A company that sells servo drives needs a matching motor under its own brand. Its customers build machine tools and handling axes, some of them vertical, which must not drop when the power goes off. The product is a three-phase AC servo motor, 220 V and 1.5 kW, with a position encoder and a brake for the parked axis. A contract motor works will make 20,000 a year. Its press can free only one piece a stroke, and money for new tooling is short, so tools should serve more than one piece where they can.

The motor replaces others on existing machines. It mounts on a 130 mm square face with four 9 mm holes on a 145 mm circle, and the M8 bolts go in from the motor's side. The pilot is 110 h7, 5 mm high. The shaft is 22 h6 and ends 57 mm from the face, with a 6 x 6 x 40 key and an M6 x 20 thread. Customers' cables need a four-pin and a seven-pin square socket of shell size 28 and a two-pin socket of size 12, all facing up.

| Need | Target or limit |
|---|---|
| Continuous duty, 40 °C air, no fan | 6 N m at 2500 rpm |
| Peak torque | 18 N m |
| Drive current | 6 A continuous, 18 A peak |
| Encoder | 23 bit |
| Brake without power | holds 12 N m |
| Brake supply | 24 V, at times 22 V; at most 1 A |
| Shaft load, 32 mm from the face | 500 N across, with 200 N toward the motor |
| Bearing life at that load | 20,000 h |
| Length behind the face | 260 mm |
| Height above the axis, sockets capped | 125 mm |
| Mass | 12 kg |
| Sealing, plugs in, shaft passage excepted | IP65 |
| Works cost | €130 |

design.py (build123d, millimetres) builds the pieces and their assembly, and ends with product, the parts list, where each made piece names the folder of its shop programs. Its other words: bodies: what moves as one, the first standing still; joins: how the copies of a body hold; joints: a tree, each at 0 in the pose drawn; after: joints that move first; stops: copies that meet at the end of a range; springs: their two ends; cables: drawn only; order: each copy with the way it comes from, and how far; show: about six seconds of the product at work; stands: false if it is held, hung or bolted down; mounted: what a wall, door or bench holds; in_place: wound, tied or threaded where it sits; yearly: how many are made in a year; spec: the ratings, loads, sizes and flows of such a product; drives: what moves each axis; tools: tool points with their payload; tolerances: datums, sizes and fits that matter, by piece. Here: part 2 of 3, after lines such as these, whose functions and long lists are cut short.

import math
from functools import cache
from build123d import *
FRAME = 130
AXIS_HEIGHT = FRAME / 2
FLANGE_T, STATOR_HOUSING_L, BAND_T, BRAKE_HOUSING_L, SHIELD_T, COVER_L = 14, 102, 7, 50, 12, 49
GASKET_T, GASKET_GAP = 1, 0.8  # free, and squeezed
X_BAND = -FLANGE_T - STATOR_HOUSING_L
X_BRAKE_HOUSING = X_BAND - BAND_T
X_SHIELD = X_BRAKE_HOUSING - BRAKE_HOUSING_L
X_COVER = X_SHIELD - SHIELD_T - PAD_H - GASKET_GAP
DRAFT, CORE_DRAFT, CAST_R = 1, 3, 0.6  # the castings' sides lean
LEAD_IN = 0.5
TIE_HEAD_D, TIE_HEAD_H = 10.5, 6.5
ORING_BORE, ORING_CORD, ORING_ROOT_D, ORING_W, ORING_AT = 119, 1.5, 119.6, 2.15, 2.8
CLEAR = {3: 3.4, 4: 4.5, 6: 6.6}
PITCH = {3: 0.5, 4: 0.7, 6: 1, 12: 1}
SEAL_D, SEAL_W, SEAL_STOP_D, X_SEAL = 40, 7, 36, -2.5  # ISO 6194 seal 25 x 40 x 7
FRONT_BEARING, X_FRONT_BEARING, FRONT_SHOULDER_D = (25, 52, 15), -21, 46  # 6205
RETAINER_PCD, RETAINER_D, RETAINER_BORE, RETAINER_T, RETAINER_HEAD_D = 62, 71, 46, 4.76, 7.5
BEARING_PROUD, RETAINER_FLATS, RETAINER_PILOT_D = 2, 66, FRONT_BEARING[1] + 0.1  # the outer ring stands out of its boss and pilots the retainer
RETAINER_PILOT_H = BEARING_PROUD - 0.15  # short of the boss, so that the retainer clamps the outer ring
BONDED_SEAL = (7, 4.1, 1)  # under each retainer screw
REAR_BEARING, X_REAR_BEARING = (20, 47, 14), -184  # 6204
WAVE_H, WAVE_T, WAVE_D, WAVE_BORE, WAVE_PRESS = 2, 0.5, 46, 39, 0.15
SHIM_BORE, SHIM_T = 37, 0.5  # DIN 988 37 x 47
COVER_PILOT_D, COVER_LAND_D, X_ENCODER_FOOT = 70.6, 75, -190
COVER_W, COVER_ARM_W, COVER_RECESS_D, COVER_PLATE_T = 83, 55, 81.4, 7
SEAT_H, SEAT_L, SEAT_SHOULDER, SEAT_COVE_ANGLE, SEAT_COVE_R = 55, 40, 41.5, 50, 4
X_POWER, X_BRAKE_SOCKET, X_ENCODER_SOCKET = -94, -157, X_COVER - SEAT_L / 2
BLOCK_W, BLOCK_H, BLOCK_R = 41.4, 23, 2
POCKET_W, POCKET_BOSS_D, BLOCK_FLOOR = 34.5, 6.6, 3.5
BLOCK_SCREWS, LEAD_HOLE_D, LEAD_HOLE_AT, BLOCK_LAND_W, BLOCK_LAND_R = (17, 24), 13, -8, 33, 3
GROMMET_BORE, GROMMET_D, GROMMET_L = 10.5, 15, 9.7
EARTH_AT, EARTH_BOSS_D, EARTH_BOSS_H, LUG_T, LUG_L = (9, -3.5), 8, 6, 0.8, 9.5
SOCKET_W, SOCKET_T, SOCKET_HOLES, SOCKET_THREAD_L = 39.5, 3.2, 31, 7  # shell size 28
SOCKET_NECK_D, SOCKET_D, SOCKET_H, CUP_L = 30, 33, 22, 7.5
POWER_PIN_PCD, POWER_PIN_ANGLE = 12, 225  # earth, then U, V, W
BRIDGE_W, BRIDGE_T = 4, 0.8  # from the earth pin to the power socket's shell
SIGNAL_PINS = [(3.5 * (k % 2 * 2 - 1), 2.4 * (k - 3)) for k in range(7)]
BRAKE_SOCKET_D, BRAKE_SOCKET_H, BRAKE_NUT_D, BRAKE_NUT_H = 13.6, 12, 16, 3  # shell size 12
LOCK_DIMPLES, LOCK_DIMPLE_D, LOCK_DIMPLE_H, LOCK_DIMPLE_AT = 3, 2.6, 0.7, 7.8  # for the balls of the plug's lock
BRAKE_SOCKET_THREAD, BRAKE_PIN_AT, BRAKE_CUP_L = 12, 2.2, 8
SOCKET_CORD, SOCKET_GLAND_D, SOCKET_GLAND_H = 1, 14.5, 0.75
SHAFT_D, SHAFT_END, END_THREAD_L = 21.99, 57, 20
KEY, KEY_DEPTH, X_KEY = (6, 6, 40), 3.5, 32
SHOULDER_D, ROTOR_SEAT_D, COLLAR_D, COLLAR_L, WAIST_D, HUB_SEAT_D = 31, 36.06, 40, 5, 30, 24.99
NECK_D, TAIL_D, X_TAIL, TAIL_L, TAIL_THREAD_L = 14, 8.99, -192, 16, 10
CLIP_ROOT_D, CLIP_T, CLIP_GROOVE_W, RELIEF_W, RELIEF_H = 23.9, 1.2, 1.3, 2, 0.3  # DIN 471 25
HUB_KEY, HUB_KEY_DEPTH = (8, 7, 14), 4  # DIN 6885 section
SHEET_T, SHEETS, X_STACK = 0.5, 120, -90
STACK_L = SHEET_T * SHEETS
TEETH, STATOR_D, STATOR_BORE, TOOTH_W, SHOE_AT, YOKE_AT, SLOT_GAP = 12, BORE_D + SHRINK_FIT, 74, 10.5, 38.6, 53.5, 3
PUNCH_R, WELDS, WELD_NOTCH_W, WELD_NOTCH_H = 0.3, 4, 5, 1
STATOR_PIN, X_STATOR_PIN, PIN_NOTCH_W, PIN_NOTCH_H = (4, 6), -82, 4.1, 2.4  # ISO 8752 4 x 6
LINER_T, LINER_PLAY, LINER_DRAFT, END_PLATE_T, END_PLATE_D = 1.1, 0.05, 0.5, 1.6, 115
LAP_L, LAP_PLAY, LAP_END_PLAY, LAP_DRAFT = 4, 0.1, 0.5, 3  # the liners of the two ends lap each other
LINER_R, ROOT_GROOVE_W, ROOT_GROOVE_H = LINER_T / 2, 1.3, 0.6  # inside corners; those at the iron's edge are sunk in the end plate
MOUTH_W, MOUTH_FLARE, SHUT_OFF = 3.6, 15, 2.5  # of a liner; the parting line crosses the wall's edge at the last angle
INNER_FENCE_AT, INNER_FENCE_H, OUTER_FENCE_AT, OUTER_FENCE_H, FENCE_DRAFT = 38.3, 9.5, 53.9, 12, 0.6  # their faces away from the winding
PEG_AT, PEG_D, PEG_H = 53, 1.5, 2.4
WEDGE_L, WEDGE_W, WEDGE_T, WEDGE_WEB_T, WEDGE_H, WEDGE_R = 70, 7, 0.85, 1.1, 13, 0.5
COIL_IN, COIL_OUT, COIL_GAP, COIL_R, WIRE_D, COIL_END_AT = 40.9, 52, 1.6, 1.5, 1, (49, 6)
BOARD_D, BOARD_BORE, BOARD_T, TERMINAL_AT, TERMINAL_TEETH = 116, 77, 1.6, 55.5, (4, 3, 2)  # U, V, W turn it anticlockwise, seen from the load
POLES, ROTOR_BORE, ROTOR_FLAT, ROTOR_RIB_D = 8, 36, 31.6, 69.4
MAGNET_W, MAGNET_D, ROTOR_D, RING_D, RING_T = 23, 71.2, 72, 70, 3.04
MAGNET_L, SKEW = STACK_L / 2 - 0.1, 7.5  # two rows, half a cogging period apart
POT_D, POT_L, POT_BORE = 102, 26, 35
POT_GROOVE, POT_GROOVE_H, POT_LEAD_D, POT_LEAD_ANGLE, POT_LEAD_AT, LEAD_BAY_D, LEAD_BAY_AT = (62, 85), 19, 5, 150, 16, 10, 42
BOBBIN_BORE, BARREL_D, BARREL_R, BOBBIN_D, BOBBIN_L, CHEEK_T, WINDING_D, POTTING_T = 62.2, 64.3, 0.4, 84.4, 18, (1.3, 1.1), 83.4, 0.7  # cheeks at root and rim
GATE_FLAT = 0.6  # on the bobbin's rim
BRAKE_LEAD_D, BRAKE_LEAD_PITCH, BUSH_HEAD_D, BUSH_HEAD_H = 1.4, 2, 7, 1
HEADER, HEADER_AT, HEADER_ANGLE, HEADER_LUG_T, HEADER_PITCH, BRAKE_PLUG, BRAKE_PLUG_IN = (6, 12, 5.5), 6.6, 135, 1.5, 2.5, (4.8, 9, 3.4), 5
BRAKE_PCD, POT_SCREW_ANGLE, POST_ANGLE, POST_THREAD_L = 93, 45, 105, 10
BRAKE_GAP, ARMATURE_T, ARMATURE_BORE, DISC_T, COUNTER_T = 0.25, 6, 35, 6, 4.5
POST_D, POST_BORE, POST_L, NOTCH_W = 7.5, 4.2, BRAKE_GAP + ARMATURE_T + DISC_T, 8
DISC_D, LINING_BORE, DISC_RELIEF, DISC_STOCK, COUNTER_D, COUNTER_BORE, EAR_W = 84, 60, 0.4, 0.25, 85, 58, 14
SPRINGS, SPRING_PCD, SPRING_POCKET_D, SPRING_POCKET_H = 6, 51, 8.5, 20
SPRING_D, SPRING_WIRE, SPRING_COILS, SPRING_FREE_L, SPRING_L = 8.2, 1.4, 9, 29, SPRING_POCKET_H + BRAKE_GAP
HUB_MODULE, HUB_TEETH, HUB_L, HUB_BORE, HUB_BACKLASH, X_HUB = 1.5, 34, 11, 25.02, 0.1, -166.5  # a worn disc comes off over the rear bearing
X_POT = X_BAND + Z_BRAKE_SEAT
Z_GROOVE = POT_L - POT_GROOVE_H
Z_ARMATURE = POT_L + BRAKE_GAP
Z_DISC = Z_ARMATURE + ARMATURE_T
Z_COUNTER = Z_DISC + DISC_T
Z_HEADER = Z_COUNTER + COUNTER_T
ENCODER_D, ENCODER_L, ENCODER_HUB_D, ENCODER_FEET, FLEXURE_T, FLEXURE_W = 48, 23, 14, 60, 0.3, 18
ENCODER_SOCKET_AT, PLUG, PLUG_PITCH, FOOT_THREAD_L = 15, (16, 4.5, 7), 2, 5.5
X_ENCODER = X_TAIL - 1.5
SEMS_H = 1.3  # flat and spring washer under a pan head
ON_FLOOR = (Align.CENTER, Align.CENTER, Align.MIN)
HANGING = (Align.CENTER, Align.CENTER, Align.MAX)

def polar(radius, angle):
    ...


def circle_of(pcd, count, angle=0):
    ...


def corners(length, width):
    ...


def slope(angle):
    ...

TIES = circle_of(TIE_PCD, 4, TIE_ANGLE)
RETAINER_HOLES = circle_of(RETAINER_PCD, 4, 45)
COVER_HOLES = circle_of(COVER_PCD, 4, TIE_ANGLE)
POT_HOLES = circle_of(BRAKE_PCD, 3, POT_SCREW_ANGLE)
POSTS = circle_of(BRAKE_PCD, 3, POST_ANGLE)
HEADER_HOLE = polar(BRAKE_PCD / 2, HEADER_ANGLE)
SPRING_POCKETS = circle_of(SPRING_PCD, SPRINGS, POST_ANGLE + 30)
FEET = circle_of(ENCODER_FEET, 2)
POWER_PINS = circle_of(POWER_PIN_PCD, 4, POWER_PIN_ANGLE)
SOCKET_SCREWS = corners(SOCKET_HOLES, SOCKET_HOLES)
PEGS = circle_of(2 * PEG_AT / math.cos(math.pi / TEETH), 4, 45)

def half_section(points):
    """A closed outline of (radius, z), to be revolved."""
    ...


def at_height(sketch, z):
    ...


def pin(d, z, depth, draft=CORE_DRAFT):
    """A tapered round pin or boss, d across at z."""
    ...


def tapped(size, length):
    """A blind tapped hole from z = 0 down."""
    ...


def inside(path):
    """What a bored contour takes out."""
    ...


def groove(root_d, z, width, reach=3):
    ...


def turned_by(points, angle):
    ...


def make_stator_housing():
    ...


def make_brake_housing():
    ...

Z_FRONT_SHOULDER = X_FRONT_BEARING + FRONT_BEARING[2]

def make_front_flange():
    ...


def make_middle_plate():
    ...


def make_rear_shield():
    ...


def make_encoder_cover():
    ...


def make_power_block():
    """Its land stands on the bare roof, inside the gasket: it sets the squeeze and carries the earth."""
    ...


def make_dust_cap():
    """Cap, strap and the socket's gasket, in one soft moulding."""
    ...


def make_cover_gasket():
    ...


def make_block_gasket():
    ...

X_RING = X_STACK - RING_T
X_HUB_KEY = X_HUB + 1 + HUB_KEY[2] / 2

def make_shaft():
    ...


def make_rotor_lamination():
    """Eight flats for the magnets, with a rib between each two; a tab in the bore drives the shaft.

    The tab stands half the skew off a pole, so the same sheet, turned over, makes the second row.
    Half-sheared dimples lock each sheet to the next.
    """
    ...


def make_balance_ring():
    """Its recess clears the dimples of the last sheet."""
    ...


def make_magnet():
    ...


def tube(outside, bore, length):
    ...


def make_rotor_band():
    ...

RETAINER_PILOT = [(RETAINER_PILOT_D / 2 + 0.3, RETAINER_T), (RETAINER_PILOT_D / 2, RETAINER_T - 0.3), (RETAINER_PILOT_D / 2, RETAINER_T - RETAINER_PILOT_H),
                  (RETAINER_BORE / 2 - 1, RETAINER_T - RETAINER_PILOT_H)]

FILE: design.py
def make_bearing_retainer():
    """Its recess centres it on the bearing; it is gripped and clocked by two flats."""
    with BuildPart() as part:
        with BuildSketch():
            Circle(RETAINER_D / 2)
            Rectangle(RETAINER_FLATS, 2 * RETAINER_D, mode=Mode.INTERSECT)
            Circle(RETAINER_BORE / 2, mode=Mode.SUBTRACT)
            with Locations(*RETAINER_HOLES):
                Circle(4 / 2, mode=Mode.SUBTRACT)
        extrude(amount=RETAINER_T)
        revolve(inside(RETAINER_PILOT), Axis.Z, mode=Mode.SUBTRACT)
    return part.part


# ---------------------------------------------------------------- stator
HALF_PITCH = 180 / TEETH


def slot_outline(inset, gap, start):
    """A slot about the x axis, inset from the iron, with its opening run in to x = start."""
    shoe, yoke, flank = SHOE_AT + inset, YOKE_AT - inset, TOOTH_W / 2 + inset
    lip = (shoe - gap / 2 * math.sin(math.radians(HALF_PITCH))) / math.cos(math.radians(HALF_PITCH))
    side = [(start, gap / 2), (lip, gap / 2), *turned_by([(shoe, -flank), (yoke, -flank)], HALF_PITCH)]
    return [(x, -y) for x, y in side] + [(yoke / math.cos(math.radians(HALF_PITCH)), 0)] + side[::-1]


def make_stator_lamination():
    """The notches behind every third tooth take the welds of the stack; the one on top slides over the pin that clocks it."""
    with BuildPart() as part:
        with BuildSketch():
            Circle(STATOR_D / 2)
            Circle(STATOR_BORE / 2, mode=Mode.SUBTRACT)
            with PolarLocations(0, TEETH, HALF_PITCH):
                Polygon(*slot_outline(0, SLOT_GAP, STATOR_BORE / 2 - 1), align=None, mode=Mode.SUBTRACT)
            with PolarLocations(STATOR_D / 2 - WELD_NOTCH_H, WELDS, 360 / TEETH):
                Trapezoid(WELD_NOTCH_W, 2 * WELD_NOTCH_H, 60, rotation=90, align=(Align.CENTER, Align.MAX), mode=Mode.SUBTRACT)
            with Locations((0, STATOR_D / 2)):
                Rectangle(PIN_NOTCH_W, 2 * PIN_NOTCH_H, mode=Mode.SUBTRACT)
        extrude(amount=SHEET_T)
    return part.part


LINER_L, LAP_ROOT = (STACK_L + LAP_L) / 2, (STACK_L - LAP_L) / 2 - LAP_END_PLAY
LINING = LINER_PLAY + LINER_T + LINER_L * slope(LINER_DRAFT)  # from the iron to the winding
INNER_LAPS, OUTER_LAPS = (PolarLocations(0, TEETH // 2, angle).local_locations for angle in (HALF_PITCH, -HALF_PITCH))


def liner_inset(depth):
    """From the iron to a liner's outside, at that depth in the stack."""
    return LINER_PLAY + depth * slope(LINER_DRAFT)


def lap_inset(depth):
    """From the iron to the outside of an inner lip."""
    return liner_inset(STACK_L / 2) + (LINER_T + LAP_PLAY) / 2 + (depth - STACK_L / 2) * slope(LAP_DRAFT)


def slot_section(inset):
    """A slot without its opening, inset from the iron; the corners are concentric at every inset."""
    with BuildSketch() as sketch:
        Polygon(*slot_outline(inset, SLOT_GAP, 0)[1:-1], align=None)
        fillet([v for v in sketch.vertices() if abs(v.Y) > SLOT_GAP], LINER_PLAY + LINER_T + LINER_R - inset)
    return sketch.sketch


def slot_plug(depths, inset):
    """What a liner's face encloses between two depths."""
    with BuildPart() as part:
        loft([at_height(slot_section(inset(depth)), -depth) for depth in depths], ruled=True)
    return part.part


@cache
def liner_plugs():
    """A liner that ends in an inner lip, and one that ends in an outer lip, before the winding's room is taken out."""
    with BuildPart() as inner:
        add(slot_plug((0, LAP_ROOT), liner_inset))
        add(slot_plug((LAP_ROOT, LINER_L), lap_inset))
    with BuildPart() as outer:
        add(slot_plug((0, LINER_L), liner_inset))
        add(lap_room(), mode=Mode.SUBTRACT)
    return inner.part, outer.part


@cache
def lap_room():
    """The inside of an outer lip."""
    return slot_plug((LAP_ROOT, LINER_L), lambda depth: lap_inset(STACK_L - depth) - LAP_PLAY)


@cache
def root_groove():
    """Rounds a liner's root, and leaves room for the iron's sharp edge."""
    with BuildPart() as part:
        with BuildSketch():
            add(slot_section(LINER_PLAY - ROOT_GROOVE_W))
            add(slot_section(LINER_PLAY), mode=Mode.SUBTRACT)
        extrude(amount=ROOT_GROOVE_H)
        fillet(part.edges().group_by(Axis.Z)[-1], LINER_R)
    return part.part


def mouth_flare(way, past=LINER_T):
    """One flare of a liner's mouth, toward the winding (1) or the bore (-1), run on past the waist.

    The waist is the parting line. It crosses the wall from outside at the root to inside at the tip, so that each flare has draft.
    """
    root = slot_outline(LINER_PLAY, MOUTH_W, 0)[1][0]
    with BuildPart() as part:
        for depth in (-OUTER_FENCE_H if way > 0 else 0, LINER_L):
            side = [(root + depth * slope(SHUT_OFF) + way * u, MOUTH_W / 2 + u * slope(MOUTH_FLARE)) for u in (-past, 2 * LINER_T)]
            with BuildSketch(Plane.XY.offset(-depth)):
                Polygon(*side, *[(x, -y) for x, y in side[::-1]], align=None)
        loft(ruled=True)
    return part.part


def twelve_sided(across_flats, z):
    """Its flats face the teeth."""
    with BuildSketch(Plane.XY.offset(z)) as sketch:
        RegularPolygon(across_flats / 2, TEETH, major_radius=False, rotation=HALF_PITCH)
    return sketch.sketch


def winding_room():
    """Round one tooth: between the fences, over a rounded saddle and down to the middle of both slots."""
    top, saddle, bottom = [(liner_inset(depth) + LINER_T, -depth) for depth in (-OUTER_FENCE_H, -END_PLATE_T, LINER_L)]
    with BuildPart() as part:
        with BuildSketch(Plane.XZ):
            Polygon(*[(SHOE_AT + inset, z) for inset, z in (top, bottom)], *[(YOKE_AT - inset, z) for inset, z in (bottom, top)], align=None)
        extrude(amount=YOKE_AT / 2, both=True)
        with BuildSketch(Plane.YZ) as tooth:
            Polygon(*[(-TOOTH_W / 2 - inset, z) for inset, z in (saddle, bottom)], *[(TOOTH_W / 2 + inset, z) for inset, z in (bottom, saddle)], align=None)
            fillet(tooth.vertices().group_by(Axis.Y)[-1], LINER_R + LINER_T)
        extrude(amount=YOKE_AT, mode=Mode.SUBTRACT)
        fillet([e for e in part.edges().filter_by(Axis.Y) if abs(e.center().Z - END_PLATE_T) < 0.001], LINER_R)  # runs on down both flanks
        with BuildSketch():
            Polygon((0, 0), polar(END_PLATE_D, -HALF_PITCH), polar(END_PLATE_D, HALF_PITCH), align=None)
        extrude(amount=STACK_L, both=True, mode=Mode.INTERSECT)
    return part.part


def make_insulator():
    """End plate, two fences for the end turns, and twelve liners.

    The liners end in an inner and an outer lip by turns, so that the same piece, turned over, laps each of them.
    """
    with BuildPart() as part:
        Cylinder(END_PLATE_D / 2, END_PLATE_T, align=ON_FLOOR)
        extrude(twelve_sided(2 * OUTER_FENCE_AT, END_PLATE_T), OUTER_FENCE_H - END_PLATE_T, taper=FENCE_DRAFT)
        fillet(part.edges().filter_by(GeomType.LINE).filter_by_position(Axis.Z, END_PLATE_T - 0.01, END_PLATE_T + 0.01), LINER_R)
        extrude(twelve_sided(2 * COIL_IN, INNER_FENCE_H), OUTER_FENCE_H, mode=Mode.SUBTRACT)
        loft([twelve_sided(2 * (INNER_FENCE_AT + z * slope(FENCE_DRAFT)), z) for z in (0, INNER_FENCE_H)], ruled=True, mode=Mode.SUBTRACT)
        with Locations(*INNER_LAPS, *OUTER_LAPS):
            add(root_groove(), mode=Mode.SUBTRACT)
        for places, plug in zip((INNER_LAPS, OUTER_LAPS), liner_plugs()):
            with Locations(*places):
                add(plug)
        with PolarLocations(0, TEETH):
            add(winding_room(), mode=Mode.SUBTRACT)
        for way in (1, -1):
            with Locations(*INNER_LAPS, *OUTER_LAPS):
                add(mouth_flare(way), mode=Mode.SUBTRACT)
        with Locations(*PEGS):
            add(pin(PEG_D, OUTER_FENCE_H - 1, PEG_H + 1, 1))
    return part.part


WEDGE_RISE = WEDGE_W / 2 * slope(HALF_PITCH)
WEDGE_NOSE_H = WEDGE_RISE + WEDGE_T + WEDGE_R
WEDGE_AT = (SHOE_AT + LINING) / math.cos(math.radians(HALF_PITCH)) - WEDGE_RISE


def make_slot_wedge():
    """Its foot shuts the slot's mouth and laps both lips of the liner; its web parts the two phases in the slot."""
    half, web = WEDGE_W / 2, WEDGE_WEB_T / 2
    side = [(half, 0), (half, WEDGE_T), (web, WEDGE_T + (half - web) * slope(HALF_PITCH)), (web - WEDGE_H * slope(LINER_DRAFT), WEDGE_H)]
    with BuildPart() as part:
        with BuildSketch(Plane.XZ) as section:
            Polygon((0, WEDGE_RISE), *side, *[(-x, z) for x, z in side[::-1]], align=None)
            fillet(section.vertices().group_by(Axis.Y)[-2], WEDGE_R)
        extrude(amount=WEDGE_L / 2, both=True)
        with BuildSketch(Plane.YZ):  # both ends of the web lead in; the foot's end is square, for the gate
            Rectangle(WEDGE_L, WEDGE_NOSE_H, align=(Align.CENTER, Align.MIN))
            with Locations((0, WEDGE_NOSE_H)):
                Trapezoid(WEDGE_L, WEDGE_H - WEDGE_NOSE_H, 80, align=(Align.CENTER, Align.MIN))
        extrude(amount=half, both=True, mode=Mode.INTERSECT)
        with BuildSketch() as plan:
            Rectangle(WEDGE_W, WEDGE_L)
            chamfer(plan.vertices(), 1.5)
        extrude(amount=WEDGE_H, mode=Mode.INTERSECT)
    return part.part


def make_coil():
    """36 turns of 0.95 wire round one tooth, with both ends led to the ring board."""
    flank = TOOTH_W / 2 + LINING - 0.2
    length = STACK_L + 2 * END_PLATE_T
    with BuildPart() as part:
        for u in (COIL_IN, COIL_OUT):
            build = u * slope(HALF_PITCH) - COIL_GAP / 2 - flank
            with BuildSketch(Plane.YZ.offset(u)):
                RectangleRounded(2 * (flank + build), length + 2 * build, build + COIL_R)
        loft(ruled=True)
        with BuildSketch(Plane.YZ):
            RectangleRounded(2 * flank + 0.4, length, COIL_R)
        extrude(amount=YOKE_AT, mode=Mode.SUBTRACT)
        fillet(part.faces().sort_by(Axis.X)[-1].inner_wires()[0].edges(), LINER_R)
        with BuildSketch(Plane.XY.offset(-length / 2 - 1)):
            with Locations(COIL_END_AT, (COIL_END_AT[0], -COIL_END_AT[1])):
                Circle(WIRE_D / 2)
        extrude(amount=END_PLATE_T + 1 - OUTER_FENCE_H - BOARD_T - 0.8)
    return part.part


def coil_pads(tooth):
    """Where the start and the end of a coil come through the board."""
    return turned_by([(COIL_END_AT[0], way * COIL_END_AT[1]) for way in (-1, 1)], tooth * 360 / TEETH)


TERMINALS = [polar(TERMINAL_AT, tooth * 360 / TEETH) for tooth in TERMINAL_TEETH]
COIL_HOLE_D, TERMINAL_HOLE_D, PEG_HOLE_D = 1.2, 1.7, PEG_D + 0.2


def make_ring_board():
    with BuildPart() as part:
        with BuildSketch():
            Circle(BOARD_D / 2)
            Circle(BOARD_BORE / 2, mode=Mode.SUBTRACT)
            for points, d in (([p for k in range(TEETH) for p in coil_pads(k)], COIL_HOLE_D), (TERMINALS, TERMINAL_HOLE_D), (PEGS, PEG_HOLE_D)):
                with Locations(*points):
                    Circle(d / 2, mode=Mode.SUBTRACT)
        extrude(amount=BOARD_T)
    return part.part


# ---------------------------------------------------------------- brake
POT_OUTSIDE = [(POT_D / 2 - 0.8, 0), (POT_D / 2, 0.8), (POT_D / 2, POT_L - LEAD_IN), (POT_D / 2 - LEAD_IN, POT_L)]
POT_INSIDE = [(POT_BORE / 2 + LEAD_IN, 0), (POT_BORE / 2, LEAD_IN), (POT_BORE / 2, POT_L)]
LEAD_BAY = polar(LEAD_BAY_AT, POT_LEAD_ANGLE)
BUSH_L = POT_D / 2 - LEAD_BAY_AT - LEAD_BAY_D / 2
POT_LEAD = Plane((*polar(POT_D / 2, POT_LEAD_ANGLE), POT_LEAD_AT), z_dir=(*polar(1, POT_LEAD_ANGLE), 0))


def make_brake_pot():
    """A bay in the groove's outer wall takes the coil's splices, and its leads on their way down to the hole."""
    with BuildPart() as part:
        revolve(half_section(POT_OUTSIDE + POT_INSIDE[::-1]), Axis.Z)
        revolve(groove(POT_GROOVE[0], Z_GROOVE, POT_GROOVE_H, (POT_GROOVE[1] - POT_GROOVE[0]) / 2), Axis.Z, mode=Mode.SUBTRACT)
        with Locations((*LEAD_BAY, POT_L)):
            Hole(LEAD_BAY_D / 2, POT_GROOVE_H)
        with Locations(*[(x, y, POT_L) for x, y in SPRING_POCKETS]):
            Hole(SPRING_POCKET_D / 2, SPRING_POCKET_H)
        with Locations(*POT_HOLES):
            Hole(CLEAR[4] / 2)
        with Locations(*[(x, y, POT_L) for x, y in POSTS]):
            add(tapped(4, POST_THREAD_L), mode=Mode.SUBTRACT)
        with Locations(POT_LEAD):
            Cylinder(POT_LEAD_D / 2, BUSH_L + 2, align=HANGING, mode=Mode.SUBTRACT)
    return part.part


BOBBIN_INSIDE = [(BOBBIN_BORE / 2 + BOBBIN_L * slope(LINER_DRAFT), 0), (BOBBIN_BORE / 2, BOBBIN_L)]
BOBBIN_OUTSIDE = [(BOBBIN_D / 2, BOBBIN_L), (BOBBIN_D / 2, BOBBIN_L - CHEEK_T[1]), (BARREL_D / 2, BOBBIN_L - CHEEK_T[0]),
                  (BARREL_D / 2, CHEEK_T[0]), (BOBBIN_D / 2, CHEEK_T[1]), (BOBBIN_D / 2, 0)]


def make_bobbin():
    """Keeps the brake's winding off the pot's floor and inner pole; a flat keeps the gate's vestige off the outer pole."""
    with BuildPart() as part:
        with BuildSketch(Plane.XZ) as section:
            Polygon(*BOBBIN_INSIDE, *BOBBIN_OUTSIDE, align=None)
            fillet(section.vertices().group_by(Axis.X)[-2], BARREL_R)
        revolve(axis=Axis.Z)
        split(bisect_by=Plane.YZ.offset(BOBBIN_D / 2 - GATE_FLAT), keep=Keep.BOTTOM)
    return part.part


def make_brake_coil():
    with BuildPart() as part:
        add(tube(WINDING_D, BARREL_D, BOBBIN_L - 2 * CHEEK_T[0]))
        fillet(part.edges().filter_by(GeomType.CIRCLE).group_by(SortBy.RADIUS)[0], BARREL_R)
    return part.part


def make_potting():
    """Fills the bay and the room between the winding and the outer pole, and covers the bobbin."""
    # the resin also runs into what the gate's vestige leaves free at the bobbin's flat
    top, rim, winding, film = BOBBIN_L + POTTING_T, BOBBIN_D / 2, WINDING_D / 2, 0.02
    with BuildPart() as part:
        with BuildSketch():
            Circle(POT_GROOVE[1] / 2 - film)
            with Locations(LEAD_BAY):
                Circle(LEAD_BAY_D / 2 - film)
            Circle(POT_GROOVE[0] / 2 + film, mode=Mode.SUBTRACT)
        extrude(amount=top)
        revolve(inside([(rim, 0), (rim, CHEEK_T[0]), (winding, CHEEK_T[0]), (winding, BOBBIN_L - CHEEK_T[0]), (rim, BOBBIN_L - CHEEK_T[0]), (rim, BOBBIN_L)]), Axis.Z, mode=Mode.SUBTRACT)
        with Locations(*[(0, 0, way * BRAKE_LEAD_PITCH / 2 - Z_GROOVE) for way in (-1, 1)]):
            with Locations(POT_LEAD):
                Cylinder(BRAKE_LEAD_D / 2 + film, POT_D / 2 - winding + 1, align=HANGING, mode=Mode.SUBTRACT)
    return part.part


def make_brake_spring():
    return tube(SPRING_D, SPRING_D - 2 * SPRING_WIRE, SPRING_L)


def make_armature():
    """Three notches ride on the posts; three more clear the heads of the pot's screws."""
    with BuildPart() as part:
        with BuildSketch() as sketch:
            Circle(POT_D / 2 - 0.5)
            with PolarLocations(BRAKE_PCD / 2 + 5, 6, POST_ANGLE):
                SlotCenterToCenter(10, NOTCH_W, mode=Mode.SUBTRACT)
            fillet([v for v in sketch.vertices() if math.hypot(v.X, v.Y) > POT_D / 2 - 0.6 and abs(v.Y) > 0.01], 1.5)
            Circle(ARMATURE_BORE / 2, mode=Mode.SUBTRACT)
        extrude(amount=ARMATURE_T)
    return part.part


def make_counter_plate():
    """Three ears stand on the posts; the fourth carries the header of the coil's leads."""
    with BuildPart() as part:
        with BuildSketch() as sketch:
            Circle(COUNTER_D / 2)
            with PolarLocations(BRAKE_PCD / 2 - 5, 3, POST_ANGLE):
                SlotCenterToCenter(10, EAR_W)
            with PolarLocations(BRAKE_PCD / 2 - 5, 1, HEADER_ANGLE):
                SlotCenterToCenter(10, EAR_W)
            fillet([v for v in sketch.vertices() if abs(math.hypot(v.X, v.Y) - COUNTER_D / 2) < 0.01 and abs(v.Y) > 0.01], 3)
            Circle(COUNTER_BORE / 2, mode=Mode.SUBTRACT)
            with Locations(*POSTS):
                Circle(CLEAR[4] / 2, mode=Mode.SUBTRACT)
            with Locations(HEADER_HOLE):
                Circle(3 / 2, mode=Mode.SUBTRACT)
        extrude(amount=COUNTER_T)
    return part.part


def make_post():
    with BuildPart() as part:
        add(tube(POST_D, POST_BORE, POST_L))
        chamfer(part.edges().filter_by(GeomType.CIRCLE).group_by(SortBy.RADIUS)[-1], 0.3)
    return part.part


def toothed_outline(root_d, tip_d, thinning):
    """The hub's involute teeth, 20 degrees, thinned by that much on the pitch circle."""
    pitch_r = HUB_MODULE * HUB_TEETH / 2
    base_r = pitch_r * math.cos(math.radians(20))

    def half_angle(r):
        roll = math.acos(min(base_r / r, 1))
        return math.degrees((math.pi * HUB_MODULE / 2 - thinning) / (2 * pitch_r) + slope(20) - math.radians(20) - math.tan(roll) + roll)

    radii = (root_d / 2, (root_d / 2 + pitch_r) / 2 + 0.5, tip_d / 2)
    with BuildSketch() as sketch:
        with BuildLine():
            for k in range(HUB_TEETH):
                mid = 360 * k / HUB_TEETH
                up, down = ([polar(r, mid + way * half_angle(r)) for r in radii] for way in (-1, 1))
                ThreePointArc(*up)
                Line(up[-1], down[-1])
                ThreePointArc(*down[::-1])
                Line(down[0], polar(radii[0], mid + 360 / HUB_TEETH - half_angle(radii[0])))
        make_face()
    return sketch.sketch


HUB_D, HUB_ROOT_D = HUB_MODULE * (HUB_TEETH + 2), HUB_MODULE * (HUB_TEETH - 2.5)
HUB_OUTSIDE = [(HUB_D / 2 - 1, 0), (HUB_D / 2, 1), (HUB_D / 2, HUB_L - 1), (HUB_D / 2 - 1, HUB_L)]
HUB_INSIDE = [(HUB_BORE / 2 + LEAD_IN, HUB_L), (HUB_BORE / 2, HUB_L - LEAD_IN), (HUB_BORE / 2, LEAD_IN), (HUB_BORE / 2 + LEAD_IN, 0)]
HUB_KEYWAY_W, HUB_KEYWAY_TO = HUB_KEY[0] + 0.02, HUB_BORE / 2 + 3.3


def make_brake_hub():
    with BuildPart() as part:
        revolve(half_section(HUB_OUTSIDE + HUB_INSIDE), Axis.Z)
        extrude(toothed_outline(HUB_ROOT_D, HUB_D + 0.2, HUB_BACKLASH), HUB_L, mode=Mode.INTERSECT)
        Box(HUB_KEYWAY_TO, HUB_KEYWAY_W, HUB_L, align=(Align.MIN, Align.CENTER, Align.MIN), mode=Mode.SUBTRACT)
    return part.part


@cache
def disc_moulding():
    low, high = -DISC_STOCK, DISC_T + DISC_STOCK
    with BuildPart() as part:
        revolve(half_section([(0, DISC_RELIEF), (LINING_BORE / 2 - 1, DISC_RELIEF), (LINING_BORE / 2, low), (DISC_D / 2 - 0.1, low), (DISC_D / 2, DISC_T / 2),
                              (DISC_D / 2 - 0.1, high), (LINING_BORE / 2, high), (LINING_BORE / 2 - 1, DISC_T - DISC_RELIEF), (0, DISC_T - DISC_RELIEF)]), Axis.Z)
        for z, lean in ((0, 0), (DISC_T, DISC_T * slope(DRAFT))):
            with BuildSketch(Plane.XY.offset(z)):
                add(toothed_outline(HUB_MODULE * (HUB_TEETH - 1.7) + 2 * lean, HUB_D + 0.6 + 2 * lean, -HUB_BACKLASH - 2.2 * lean))
        loft(ruled=True, mode=Mode.SUBTRACT)
    return part.part


def make_friction_disc():
    """Both faces are machined, since the disc's thickness sets the brake's gap."""
    with BuildPart() as part:
        add(disc_moulding())
        split(bisect_by=Plane.XY, keep=Keep.TOP)
        split(bisect_by=Plane.XY.offset(DISC_T), keep=Keep.BOTTOM)
    return part.part


# ---------------------------------------------------------------- bought parts
def make_cap_screw(size, length):
    head_d, key = {3: (5.5, 2.5), 4: (7, 3), 6: (10, 5)}[size]
    tip, edge = 0.6 * PITCH[size], 0.05 * head_d
    with BuildPart() as part:
        revolve(inside([(size / 2 - tip, -length), (size / 2, tip - length), (size / 2, 0), (head_d / 2, 0), (head_d / 2, size - edge), (head_d / 2 - edge, size)]), Axis.Z)
        with BuildSketch(Plane.XY.offset(size)):
            RegularPolygon(key / 2, 6, major_radius=False)
        extrude(amount=-0.55 * size, mode=Mode.SUBTRACT)
    return part.part


def make_pan_screw(size, length):
    """ISO 7045, with a captive spring washer and flat washer under the head."""
    head_d, head_h, washer_d = {3: (5.6, 2.4, 7), 4: (8, 3.1, 9)}[size]
    tip, top = 0.6 * PITCH[size], SEMS_H + head_h
    with BuildPart() as part:
        with BuildSketch(Plane.XZ) as section:
            Polygon((0, SEMS_H - length), (size / 2 - tip, SEMS_H - length), (size / 2, SEMS_H + tip - length), (size / 2, 0), (washer_d / 2, 0), (washer_d / 2, 0.5),
                    (head_d / 2, 0.5), (head_d / 2, SEMS_H - 0.2), (head_d / 2 - 0.5, SEMS_H - 0.2), (head_d / 2 - 0.5, SEMS_H), (head_d / 2, SEMS_H),
                    (head_d / 2, top), (0, top), align=None)
            fillet(section.vertices().group_by(Axis.Y)[-1].sort_by(Axis.X)[-1], 0.5 * head_h)
        revolve(axis=Axis.Z)
        with BuildSketch(Plane.XY.offset(top)):
            Rectangle(size, 0.25 * size)
            Rectangle(0.25 * size, size)
        extrude(amount=-0.55 * head_h, mode=Mode.SUBTRACT)
    return part.part


def make_key(width, height, length):
    with BuildPart() as part:
        with BuildSketch():
            SlotOverall(length, width)
        extrude(amount=height)
        chamfer(part.edges().group_by(Axis.Z)[0] + part.edges().group_by(Axis.Z)[-1], 0.3)
    return part.part


def make_bearing_ring(sizes, outer):
    bore, outside, width = sizes
    between = bore + 0.32 * (outside - bore)
    with BuildPart() as part:
        add(tube(outside, between + 0.1, width) if outer else tube(between, bore, width))
        chamfer(part.edges().filter_by(GeomType.CIRCLE).group_by(SortBy.RADIUS)[-1 if outer else 0], 0.6)
        if outer:  # the seals lie back from the faces
            with Locations((0, 0, 0), (0, 0, width)):
                Cylinder(outside / 2 - 0.14 * (outside - bore), 0.6, mode=Mode.SUBTRACT)
    return part.part


def make_circlip():
    with BuildPart() as part:
        with BuildSketch():
            with Locations((0, 0.6)):
                Circle(CLIP_ROOT_D / 2 + 2.4)
            with Locations((0, -CLIP_ROOT_D / 2 - 1.7)):
                RectangleRounded(10, 5, 1.5)
            Circle(CLIP_ROOT_D / 2, mode=Mode.SUBTRACT)
            Rectangle(2, CLIP_ROOT_D, align=(Align.CENTER, Align.MAX), mode=Mode.SUBTRACT)
            with Locations((-3, -CLIP_ROOT_D / 2 - 2), (3, -CLIP_ROOT_D / 2 - 2)):
                Circle(1, mode=Mode.SUBTRACT)
        extrude(amount=CLIP_T)
    return part.part


def make_lip_seal():
    r, lip = SEAL_D / 2, FRONT_BEARING[0] / 2 - 0.2
    with BuildPart() as part:
        revolve(half_section([(r - 0.4, 0), (r + 0.1, 0.8), (r + 0.1, SEAL_W), (r - 1.6, SEAL_W), (r - 1.6, 1.6), (lip + 2.6, 1.6), (lip + 2.6, SEAL_W - 1),
                              (lip + 1, SEAL_W - 1), (lip, SEAL_W - 2.4), (lip + 1.1, 1.6), (lip + 0.6, 0)]), Axis.Z)
    return part.part


def make_oring(bore, cord):
    with BuildPart() as part:
        Torus((bore + cord) / 2, cord / 2)
    return part.part


def make_bonded_seal():
    return tube(*BONDED_SEAL)


def make_spring_pin():
    d, length = STATOR_PIN
    with BuildPart() as part:
        add(tube(d + 0.06, d - 1.6, length))
        chamfer(part.edges().filter_by(GeomType.CIRCLE).group_by(SortBy.RADIUS)[-1], 0.4)
        Box(d, 0.5, length, align=(Align.MIN, Align.CENTER, Align.MIN), mode=Mode.SUBTRACT)
    return part.part


def make_grommet():
    """Its barb springs out under the roof."""
    r, bore = LEAD_HOLE_D / 2 + 0.1, GROMMET_BORE / 2
    with BuildPart() as part:
        revolve(half_section([(bore, 0.6), (bore + 0.4, 1), (GROMMET_D / 2, 1), (GROMMET_D / 2, 0), (r, 0), (r, -GROMMET_L), (r + 0.4, -GROMMET_L),
                              (r - 0.3, -GROMMET_L - 0.7), (bore, -GROMMET_L - 0.7)]), Axis.Z)
    return part.part


def make_lead_bush():
    """Grips the brake's two leads, and shuts their hole while the resin is poured."""
    r = POT_LEAD_D / 2 + 0.1
    with BuildPart() as part:
        revolve(inside([(r - 0.4, -BUSH_L), (r, 0.8 - BUSH_L), (r, 0), (BUSH_HEAD_D / 2, 0), (BUSH_HEAD_D / 2, BUSH_HEAD_H)]), Axis.Z)
        with GridLocations(BRAKE_LEAD_PITCH, 0, 2, 1):
            Hole(BRAKE_LEAD_D / 2)
    return part.part


def make_brake_plug(play=0):
    """From its tip toward -y, with a key on top."""
    width, length, height = BRAKE_PLUG
    with BuildPart() as part:
        Box(width, length, height + 0.06 - play, align=(Align.CENTER, Align.MAX, Align.CENTER))  # tight in its header
        with Locations((0, 0, height / 2)):
            Box(1.2 + 2 * play, length, 1 + 2 * play, align=(Align.CENTER, Align.MAX, Align.CENTER))
    return part.part


PLUG_SEAT = (HEADER_AT, BRAKE_PLUG_IN - HEADER[1] / 2, HEADER[2] / 2)


def make_brake_header():
    """Stands beside the screw of its lug."""
    with BuildPart() as part:
        with BuildSketch():
            Circle(HEADER_AT - HEADER[0] / 2)
            Rectangle(HEADER_AT, 2 * HEADER_AT - HEADER[0], align=(Align.MIN, Align.CENTER))
            Circle(CLEAR[3] / 2, mode=Mode.SUBTRACT)
        extrude(amount=HEADER_LUG_T)
        with Locations((HEADER_AT, 0)):
            Box(*HEADER, align=ON_FLOOR)
        with Locations(PLUG_SEAT):
            add(make_brake_plug(0.06), mode=Mode.SUBTRACT)
    return part.part

def make_wave_spring():
    """Four crests toward the bearing and two toward the shim, drawn a little into both."""
    rise, reach = WAVE_H + 2 * WAVE_PRESS - WAVE_T, (WAVE_D + WAVE_BORE) / 4
    wave = [(k * reach / 6, rise / 2 * (1 - math.cos(math.pi * k / 4)) - WAVE_PRESS) for k in range(-8, 9)]
    with BuildPart() as part:
        with BuildSketch(Plane.XZ):
            with BuildLine():
                Spline(*wave)
                Spline(*[(x, z + WAVE_T) for x, z in wave])
                for x, z in (wave[0], wave[-1]):
                    Line((x, z), (x, z + WAVE_T))
            make_face()
        extrude(amount=WAVE_D, both=True)
        with BuildSketch():
            Circle(WAVE_D / 2)
            Circle(WAVE_BORE / 2, mode=Mode.SUBTRACT)
        extrude(amount=2 * WAVE_H, both=True, mode=Mode.INTERSECT)
    return part.part


def make_shim():
    return tube(REAR_BEARING[1] - 0.2, SHIM_BORE, SHIM_T)


def make_square_socket(pins, pin_d, earthed=False):
    with BuildPart() as part:
        with BuildSketch():
            RectangleRounded(SOCKET_W, SOCKET_W, 3)
            with Locations(*SOCKET_SCREWS):
                Circle(CLEAR[3] / 2, mode=Mode.SUBTRACT)
        extrude(amount=SOCKET_T)
        fillet(part.faces().sort_by(Axis.Z)[-1].outer_wire().edges(), CAST_R)
        neck, r = SOCKET_NECK_D / 2, SOCKET_D / 2
        revolve(inside([(11, -3), (11, 0), (neck, 0), (neck, 8), (r, 9), (r, SOCKET_H - 1), (r - 1, SOCKET_H), (14, SOCKET_H), (14, 7)]), Axis.Z)
        with Locations((-13.5, 0, 7)):  # the key
            Box(2, 2.5, SOCKET_H - 9, align=ON_FLOOR)
        with BuildSketch(Plane.XY.offset(-CUP_L)):
            with Locations(*pins):
                Circle(pin_d / 2)
        extrude(amount=CUP_L + SOCKET_H - 5)
        if earthed:  # the bridge from pin 1 to the shell
            with BuildSketch(Plane.XY.offset(-3)):
                with PolarLocations(POWER_PIN_PCD / 2 + 1.4, 1, POWER_PIN_ANGLE):
                    SlotCenterToCenter(2.8, BRIDGE_W)
            extrude(amount=-BRIDGE_T)
    return part.part


def make_brake_socket():
    r, nut, thread = BRAKE_SOCKET_D / 2, BRAKE_NUT_D / 2, BRAKE_SOCKET_THREAD / 2
    with BuildPart() as part:
        revolve(inside([(thread - 0.5, -5), (thread, -4.5), (thread, 0), (nut - 0.2, 0), (nut - 0.2, 1), (nut, 1), (nut, BRAKE_NUT_H - 0.4), (nut - 0.4, BRAKE_NUT_H),
                        (r, BRAKE_NUT_H), (r, BRAKE_SOCKET_H - 0.3), (r - 0.3, BRAKE_SOCKET_H), (r - 1, BRAKE_SOCKET_H), (r - 1, BRAKE_NUT_H)]), Axis.Z)
        with PolarLocations(nut, 2):  # spanner notches
            Box(1.6, 2, 2 * BRAKE_NUT_H, mode=Mode.SUBTRACT)
        with PolarLocations(r, LOCK_DIMPLES):
            with Locations(Location((0, 0, LOCK_DIMPLE_AT), (0, 90, 0))):
                Cone(LOCK_DIMPLE_D / 2 - LOCK_DIMPLE_H, LOCK_DIMPLE_D / 2, LOCK_DIMPLE_H, align=HANGING, mode=Mode.SUBTRACT)
        with Locations((r - 1.2, 0, BRAKE_NUT_H)):  # the key
            Box(1, 1.5, BRAKE_SOCKET_H - BRAKE_NUT_H - 1, align=ON_FLOOR)
        with BuildSketch(Plane.XY.offset(-BRAKE_CUP_L)):
            with Locations(*circle_of(2 * BRAKE_PIN_AT, 2)):
                Circle(0.7)
        extrude(amount=BRAKE_CUP_L + BRAKE_SOCKET_H - 3)
    return part.part


def make_earth_lug():
    with BuildPart() as part:
        with BuildSketch():
            Circle(4)
            Rectangle(3.6, 6, align=(Align.CENTER, Align.MIN))
            Circle(2.15, mode=Mode.SUBTRACT)
        extrude(amount=LUG_T)
        with BuildSketch(Plane.XZ.offset(-LUG_L)):
            with Locations((0, 1.9)):
                Circle(1.85)
                Circle(1.15, mode=Mode.SUBTRACT)
        extrude(amount=LUG_L - 5)
    return part.part


def make_encoder_body():
    r = ENCODER_D / 2
    with BuildPart() as part:
        revolve(half_section([(ENCODER_HUB_D / 2 + 0.05, 0), (r, 0), (r, -13), (r - 0.6, -13), (r - 0.6, 1 - ENCODER_L), (r - 1.6, -ENCODER_L),
                              (ENCODER_HUB_D / 2 + 0.05, -ENCODER_L)]), Axis.Z)
        with Locations((0, ENCODER_SOCKET_AT, -ENCODER_L)):
            Box(PLUG[0], PLUG[1], PLUG[2], mode=Mode.SUBTRACT)
            with Locations((0, PLUG[1] / 2)):
                Box(3, 1.6, PLUG[2], mode=Mode.SUBTRACT)
    return part.part


def make_encoder_hub():
    r, bore, web = ENCODER_HUB_D / 2, TAIL_D / 2 + 0.005, -TAIL_L - 1
    end = X_ENCODER - X_TAIL - ENCODER_L
    with BuildPart() as part:
        revolve(half_section([(bore + 0.4, 0), (r, 0), (r, end), (4, end), (4, web - 3), (2.2, web - 3), (2.2, web), (bore, web), (bore, -0.4)]), Axis.Z)
    return part.part


def make_encoder_flexure():
    """Stiff against turning, soft along and across the shaft."""
    step, knee, toe = X_ENCODER_FOOT - X_ENCODER, ENCODER_D / 2 + 1, ENCODER_FEET / 2 + 3.6
    side = [(knee, 0), (knee + FLEXURE_T, 0), (knee + FLEXURE_T, step - FLEXURE_T), (toe, step - FLEXURE_T), (toe, step), (knee, step), (knee, FLEXURE_T)]
    with BuildPart() as part:
        with BuildSketch(Plane.XZ):
            Polygon(*side[1:], *[(-x, z) for x, z in side[:0:-1]], align=None)
        extrude(amount=FLEXURE_W / 2, both=True)
        Cylinder(ENCODER_D / 2 - 6, FLEXURE_T, align=ON_FLOOR)
        Cylinder(toe + 0.3, 3 * step, mode=Mode.INTERSECT)
        Hole(ENCODER_HUB_D / 2 + 2)
        with BuildSketch():  # slots, to set the zero
            with Locations(*FEET):
                SlotOverall(9, 3.3, rotation=90)
        extrude(amount=step, mode=Mode.SUBTRACT)
    return part.part


def make_encoder_plug():
    with BuildPart() as part:
        Box(PLUG[0], PLUG[1] + 0.06, PLUG[2], align=HANGING)  # tight in its socket
        with Locations((0, PLUG[1] / 2)):  # the key
            Box(2.8, 1.4, PLUG[2], align=HANGING)
    return part.part


# ---------------------------------------------------------------- assembly
def axial(x, at=(0, 0), turn=0):
    """On the motor's axis, or beside it, at that station."""
    return Location((0, 0, AXIS_HEIGHT)) * Location(Plane.YZ) * Location((*at, x), (0, 0, turn))


def rearward(x, at=(0, 0)):
    return axial(x, at) * Rotation(0, 180, 0)


def in_brake(z, at=(0, 0), turn=0):
    """The brake stands on the middle plate and faces the encoder."""
    return rearward(X_POT) * Location((*at, z), (0, 0, turn))


def upright(x, height, at=(0, 0)):
    return Location((x + at[0], at[1], AXIS_HEIGHT + height))


H_BLOCK = FRAME / 2 + GASKET_GAP
H_BLOCK_TOP = H_BLOCK + BLOCK_H
SOCKET_SEATS = [(X_POWER, H_BLOCK_TOP), (X_ENCODER_SOCKET, SEAT_H)]
X_BOARD = X_STACK - OUTER_FENCE_H
X_PLUG = X_ENCODER - ENCODER_L + PLUG[2] / 2
X_ORINGS = [-FLANGE_T - ORING_AT, X_BAND + ORING_AT, X_BRAKE_HOUSING - ORING_AT, X_SHIELD + ORING_AT]
SQUEEZE = (GASKET_T - GASKET_GAP) / 2
MAGNET_PLACES = [(x, k * 360 / POLES + way * SKEW / 2) for x, way in ((X_STACK, -1), (X_STACK + STACK_L - MAGNET_L, 1)) for k in range(POLES)]
ON_EAR = in_brake(Z_HEADER, HEADER_HOLE, HEADER_ANGLE)

if __name__ == "__main__":
    stator_sheet, rotor_sheet, insulator, coil, magnet = make_stator_lamination(), make_rotor_lamination(), make_insulator(), make_coil(), make_magnet()
    ring, circlip, oring, post, spring, cap = make_balance_ring(), make_circlip(), make_oring(ORING_BORE, ORING_CORD), make_post(), make_brake_spring(), make_dust_cap()
    tie_screw, flange_screw, m4_screw, pot_screw = make_cap_screw(6, 75), make_cap_screw(6, 20), make_cap_screw(4, 25), make_cap_screw(4, 35)
    block_screw, cover_screw, socket_screw, foot_screw = make_cap_screw(3, 8), make_pan_screw(3, 16), make_pan_screw(3, 10), make_pan_screw(3, 6)
    bonded_seal, wedge = make_bonded_seal(), make_slot_wedge()
    assembly = Compound(children=[
        axial(0) * make_front_flange(),  # Front flange-1
        axial(-FLANGE_T) * make_stator_housing(),  # Stator housing-1
        axial(X_BAND) * make_middle_plate(),  # Middle plate-1
        axial(X_BRAKE_HOUSING) * make_brake_housing(),  # Brake housing-1
        axial(X_SHIELD) * make_rear_shield(),  # Rear shield-1
        axial(X_COVER) * make_encoder_cover(),  # Encoder cover-1
        axial(X_COVER - SQUEEZE) * make_cover_gasket(),  # Cover gasket-1
        *[axial(x) * oring for x in X_ORINGS],  # O-ring
        *[rearward(X_SHIELD - SHIELD_T + TIE_HEAD_H, at) * tie_screw for at in TIES],  # Tie screw
        *[axial(-TIE_HEAD_H, at) * flange_screw for at in TIES],  # Flange screw
        *[rearward(X_COVER - COVER_PLATE_T, at) * cover_screw for at in COVER_HOLES],  # Cover screw
        upright(X_POWER, FRAME / 2 - SQUEEZE) * make_block_gasket(),  # Block gasket-1
        upright(X_POWER, H_BLOCK) * make_power_block(),  # Power block-1
        *[upright(X_POWER, H_BLOCK + BLOCK_FLOOR, at) * block_screw for at in corners(*BLOCK_SCREWS)],  # Block screw
        upright(X_POWER, H_BLOCK + EARTH_BOSS_H, EARTH_AT) * make_earth_lug(),  # Earth lug-1
        upright(X_POWER, H_BLOCK + EARTH_BOSS_H + LUG_T, EARTH_AT) * make_pan_screw(4, 8),  # Earth screw-1
        upright(X_POWER + LEAD_HOLE_AT, H_BLOCK + BLOCK_FLOOR) * make_grommet(),  # Grommet-1
        upright(X_POWER, H_BLOCK_TOP + GASKET_GAP) * make_square_socket(POWER_PINS, 2.8, earthed=True),  # Power socket-1
        upright(X_ENCODER_SOCKET, SEAT_H + GASKET_GAP) * make_square_socket(SIGNAL_PINS, 1.5),  # Encoder socket-1
        *[upright(x, h) * cap for x, h in SOCKET_SEATS],  # Dust cap
        *[upright(x, h + GASKET_GAP + SOCKET_T, at) * socket_screw for x, h in SOCKET_SEATS for at in SOCKET_SCREWS],  # Socket screw
        upright(X_BRAKE_SOCKET, FRAME / 2) * make_brake_socket(),  # Brake socket-1
        upright(X_BRAKE_SOCKET, FRAME / 2 - SOCKET_GLAND_H / 2) * make_oring(BRAKE_SOCKET_THREAD, SOCKET_CORD),  # Socket O-ring-1
        *[axial(X_STACK + k * SHEET_T) * stator_sheet for k in range(SHEETS)],  # Stator lamination
        upright(X_STATOR_PIN, FRAME / 2 - STATOR_PIN[1] - 0.1) * make_spring_pin(),  # Stator pin-1
        axial(X_STACK + STACK_L) * insulator,  # Insulator-1
        rearward(X_STACK) * insulator,  # Insulator-2
        *[axial(X_STACK + STACK_L / 2, turn=k * 360 / TEETH) * coil for k in range(TEETH)],  # Coil
        *[axial(X_STACK + STACK_L / 2, turn=HALF_PITCH + k * 360 / TEETH) * Location((WEDGE_AT, 0, 0), (90, 90, 0)) * wedge for k in range(TEETH)],  # Slot wedge
        rearward(X_BOARD) * make_ring_board(),  # Ring board-1
        axial(0) * make_shaft(),  # Shaft-1
        upright(X_KEY, SHAFT_D / 2 - KEY_DEPTH) * make_key(*KEY),  # Shaft key-1
        *[(axial(X_STACK + k * SHEET_T) if k >= SHEETS / 2 else rearward(X_STACK + (k + 1) * SHEET_T)) * rotor_sheet for k in range(SHEETS)],  # Rotor lamination
        *[place * ring for place in (axial(X_RING), rearward(X_STACK + STACK_L + RING_T))],  # Balance ring
        *[axial(x, turn=angle) * magnet for x, angle in MAGNET_PLACES],  # Magnet
        axial(X_STACK) * make_rotor_band(),  # Rotor band-1
        axial(X_FRONT_BEARING) * make_bearing_ring(FRONT_BEARING, False),  # Front bearing inner-1
        axial(X_FRONT_BEARING) * make_bearing_ring(FRONT_BEARING, True),  # Front bearing outer-1
        axial(X_FRONT_BEARING + RETAINER_PILOT_H - RETAINER_T) * make_bearing_retainer(),  # Bearing retainer-1
        *[axial(0, at) * m4_screw for at in RETAINER_HOLES],  # Retainer screw
        *[axial(-BONDED_SEAL[2], at) * bonded_seal for at in RETAINER_HOLES],  # Bonded seal
        *[axial(x) * circlip for x in (Z_FRONT_SHOULDER, X_HUB - CLIP_T)],  # Circlip
        axial(X_SEAL) * make_lip_seal(),  # Lip seal-1
        axial(X_REAR_BEARING) * make_bearing_ring(REAR_BEARING, False),  # Rear bearing inner-1
        axial(X_REAR_BEARING) * make_bearing_ring(REAR_BEARING, True),  # Rear bearing outer-1
        axial(X_REAR_BEARING - WAVE_H) * make_wave_spring(),  # Wave spring-1
        axial(X_REAR_BEARING - WAVE_H - SHIM_T) * make_shim(),  # Shim-1
        in_brake(0) * make_brake_pot(),  # Brake pot-1
        in_brake(Z_GROOVE) * make_bobbin(),  # Bobbin-1
        in_brake(Z_GROOVE + CHEEK_T[0]) * make_brake_coil(),  # Brake coil-1
        in_brake(Z_GROOVE) * make_potting(),  # Potting-1
        in_brake(0, turn=POT_LEAD_ANGLE) * Location((POT_D / 2, 0, POT_LEAD_AT), (0, 90, 0)) * make_lead_bush(),  # Lead bush-1
        *[in_brake(POT_L - SPRING_POCKET_H, at) * spring for at in SPRING_POCKETS],  # Brake spring
        in_brake(Z_ARMATURE) * make_armature(),  # Armature-1
        in_brake(Z_DISC, turn=90) * make_friction_disc(),  # Friction disc-1
        in_brake(Z_COUNTER) * make_counter_plate(),  # Counter plate-1
        *[in_brake(POT_L, at) * post for at in POSTS],  # Post
        *[in_brake(Z_HEADER, at) * m4_screw for at in POSTS],  # Post screw
        *[in_brake(POT_L, at) * pot_screw for at in POT_HOLES],  # Pot screw
        ON_EAR * make_brake_header(),  # Brake header-1
        ON_EAR * Location((0, 0, HEADER_LUG_T)) * foot_screw,  # Header screw-1
        ON_EAR * Location(PLUG_SEAT) * make_brake_plug(),  # Brake plug-1
        axial(X_HUB, turn=90) * make_brake_hub(),  # Brake hub-1
        upright(X_HUB_KEY, HUB_SEAT_D / 2 - HUB_KEY_DEPTH) * make_key(*HUB_KEY),  # Hub key-1
        axial(X_ENCODER) * make_encoder_body(),  # Encoder body-1
        axial(X_TAIL) * make_encoder_hub(),  # Encoder hub-1
        axial(X_ENCODER) * make_encoder_flexure(),  # Encoder flexure-1
        rearward(X_TAIL - TAIL_L - 4) * make_cap_screw(4, 12),  # Encoder screw-1
        *[rearward(X_ENCODER_FOOT - FLEXURE_T, at) * foot_screw for at in FEET],  # Flexure screw
        axial(X_PLUG, (0, ENCODER_SOCKET_AT)) * make_encoder_plug(),  # Encoder plug-1
    ])


# ---------------------------------------------------------------- product
def copies(name, count):
    return [f"{name}-{k + 1}" for k in range(count)]


def made(folder, material, finish, **more):
    return {"folder": folder, "material": material, "finish": finish, **more}


def bought(name, material, finish, grams, **more):
    return {"bought": name, "material": material, "finish": finish, "grams": grams, **more}


def thread(male, size, start, end):
    return {"male": male, "d": size, "pitch": PITCH[size], "from": list(start), "to": list(end)}


def blind(size, points, z, length):
    return [thread(False, size, (x, y, z), (x, y, z + length)) for x, y in points]


def on_plane(plane, size, points, length):
    return [thread(False, size, plane.from_local_coords((x, y, 0)), plane.from_local_coords((x, y, -length))) for x, y in points]


def pan_screw(size, length, grams):
    return bought(f"pan head screw with captive washers M{size}x{length}, cross recess", "steel", "zinc steel", grams, threads=[thread(True, size, (0, 0, 0), (0, 0, SEMS_H - length))])


def fit(d, z, size):
    """The limits of a round face on the piece's axis, about its size as drawn."""
    return {"at": [0, -d / 2, z], "size": size}


def thickness(d, height, limit):
    """The limit between a ring's two faces, taken on the circle d."""
    return {"datums": [[d / 2, 0, 0]], "features": [{"at": [d / 2, 0, height], "place": limit}]}


def at(x, y=0, height=0):
    return [x, y, AXIS_HEIGHT + height]


def put(names, way, travel):
    return {"put": [names] if isinstance(names, str) else names, "from": way, "travel": travel}


def wound(name):
    return {"put": [name], "in_place": "wound"}


def lead(d, colour, *points):
    return {"d": d, "finish": colour + " plastic", "through": [["frame", list(point), list(way)] for point, way in points]}


FRONT, REAR, UP, DOWN = [1, 0, 0], [-1, 0, 0], [0, 0, 1], [0, 0, -1]
PAINT, ANODISED, DIE_CAST, SHEET = "#1b1b1e paint", "#1d1d21 anodised aluminium", "aluminium A380", "electrical steel M400-50A"
ENCODER = "optical encoder, 23 bit, serial, 5 V 0.5 W, hollow shaft 9, with flexible mount"
STATOR_SHEETS, ROTOR_SHEETS, COILS, MAGNETS = copies("Stator lamination", SHEETS), copies("Rotor lamination", SHEETS), copies("Coil", TEETH), copies("Magnet", 2 * POLES)
WEDGES, ROTOR_ROWS = copies("Slot wedge", TEETH), {"rear core": ROTOR_SHEETS[:SHEETS // 2], "front core": ROTOR_SHEETS[SHEETS // 2:]}
LOCKED = {"Brake pot-1": copies("Post screw", 3), "Middle plate-1": copies("Pot screw", 3), "Bearing retainer-1": copies("Retainer screw", 4), "Shaft-1": ["Encoder screw-1"],
          "Stator housing-1": copies("Block screw", 4) + copies("Flange screw", 4) + copies("Tie screw", 4), "Brake housing-1": ["Brake socket-1"]}


def in_block(x, y, height):
    return at(X_POWER + x, y, H_BLOCK + height)


def round_block(radius, angle, height, inward=0):
    """A point of a lead that lies anticlockwise round the power socket's cups, and its direction."""
    return in_block(*polar(radius, angle), height), (*polar(1, angle + 90 + inward), 0)


def on_pot(z, x=0, y=0):
    return at(X_POT - z, -x, y)


def pot_way(angle, rise=0):
    x, y = polar(1, angle)
    return [-rise, -x, y]


def by_header(pin, along):
    """A point in line with one of the header's pins, and the way toward the plug."""
    return on_pot(Z_HEADER + HEADER[2] / 2, *turned_by([(BRAKE_PCD / 2 + HEADER_AT + pin * HEADER_PITCH / 2, along)], HEADER_ANGLE)[0]), PLUG_WAY


PLUG_WAY = pot_way(HEADER_ANGLE - 90)

# The power and encoder leads have a loop of slack, so that their sockets can be lifted out and soldered.
POWER_LEAD_D, BEND, LOOP_R, LOOP_PITCH, LOOP_HEADING = 1.8, 7, 12.5, 2.2, -78
X_LEADS, CUP_END = X_BOARD - BOARD_T - 1.2, BLOCK_H + GASKET_GAP - CUP_L
PHASE_LEADS = []
for k, ((x, h), colour) in enumerate(zip(TERMINALS, ("red", "blue", "black"))):
    y, rise_y, level, cup = -x, (1 - k) * LOOP_PITCH, CUP_END + 1.6 - k * LOOP_PITCH, POWER_PIN_ANGLE + 90 * (k + 1)
    start = [(at(X_LEADS, y, h), (0, -math.copysign(1, y), 0)), (at(X_LEADS, rise_y, h + 12), UP)] if abs(y) > 1 else [(at(X_LEADS, y, h), UP)]
    dx, dy = polar(BEND, LOOP_HEADING)
    rise = [(at(X_LEADS, rise_y, H_BLOCK + level - BEND), UP), (at(X_LEADS + dx, rise_y + dy, H_BLOCK + level), (*polar(1, LOOP_HEADING), 0))]
    loop = [round_block(LOOP_R, angle, level) for angle in range(315, cup - 89, 90)]
    PHASE_LEADS.append(lead(POWER_LEAD_D, colour, *start, *rise, *loop, round_block(POWER_PIN_PCD / 2 + 1.5, cup, CUP_END + 1.6, 40 if k else 20)))
LUG_END, LUG_H = (EARTH_AT[0], EARTH_AT[1] + LUG_L - 1), EARTH_BOSS_H + 1.9
EARTH_TURN_R = (LUG_END[0] - POWER_PINS[0][0]) / 2
EARTH_LEAD = lead(POWER_LEAD_D, "green", (in_block(*LUG_END, LUG_H), (0, 1, 0)), (in_block(LUG_END[0] - EARTH_TURN_R, LUG_END[1] + EARTH_TURN_R, LUG_H), REAR),
                  (in_block(POWER_PINS[0][0], LUG_END[1], LUG_H), (0, -1, 0)), (in_block(*POWER_PINS[0], CUP_END), UP))
BRAKE_BEND, PIGTAIL_R, PIGTAIL_ANGLE = 5.5, 56.3, 112
BRAKE_LEADS = []
for side, colour in ((-1, "red"), (1, "black")):
    z, bend, mouth, out = POT_LEAD_AT - side * BRAKE_LEAD_PITCH / 2, BRAKE_BEND + side * BRAKE_LEAD_PITCH / 2, POT_D / 2 + BUSH_HEAD_H, pot_way(POT_LEAD_ANGLE)
    BRAKE_LEADS.append(lead(BRAKE_LEAD_D, colour, *[(on_pot(z, *polar(r, POT_LEAD_ANGLE)), out) for r in (WINDING_D / 2, mouth)],
                            *[(on_pot(h, *polar(mouth + bend, POT_LEAD_ANGLE)), REAR) for h in (z + bend, Z_COUNTER - 1)], by_header(side, HEADER[1] / 2)))
    BRAKE_LEADS.append(lead(BRAKE_LEAD_D, colour, by_header(side, PLUG_SEAT[1] - BRAKE_PLUG[1]),
                            (on_pot(Z_HEADER + 0.5 - side * 0.6, *polar(PIGTAIL_R + side * 0.8, PIGTAIL_ANGLE)), pot_way(PIGTAIL_ANGLE - 90, -0.4)),
                            (at(X_BRAKE_SOCKET + side * BRAKE_PIN_AT, 0.7, FRAME / 2 - BRAKE_CUP_L + 0.7), (0, -1, 0))))
X_PLUG_END, SIGNAL_BEND = X_PLUG - PLUG[2], 3.9
SIGNAL_LOOP = [(0, ENCODER_SOCKET_AT, REAR), (1, ENCODER_SOCKET_AT - SIGNAL_BEND, DOWN), (1, 0, DOWN), (2, -SIGNAL_BEND, REAR), (3, 0, UP), (3, 20, UP), (0, 30, FRONT)]
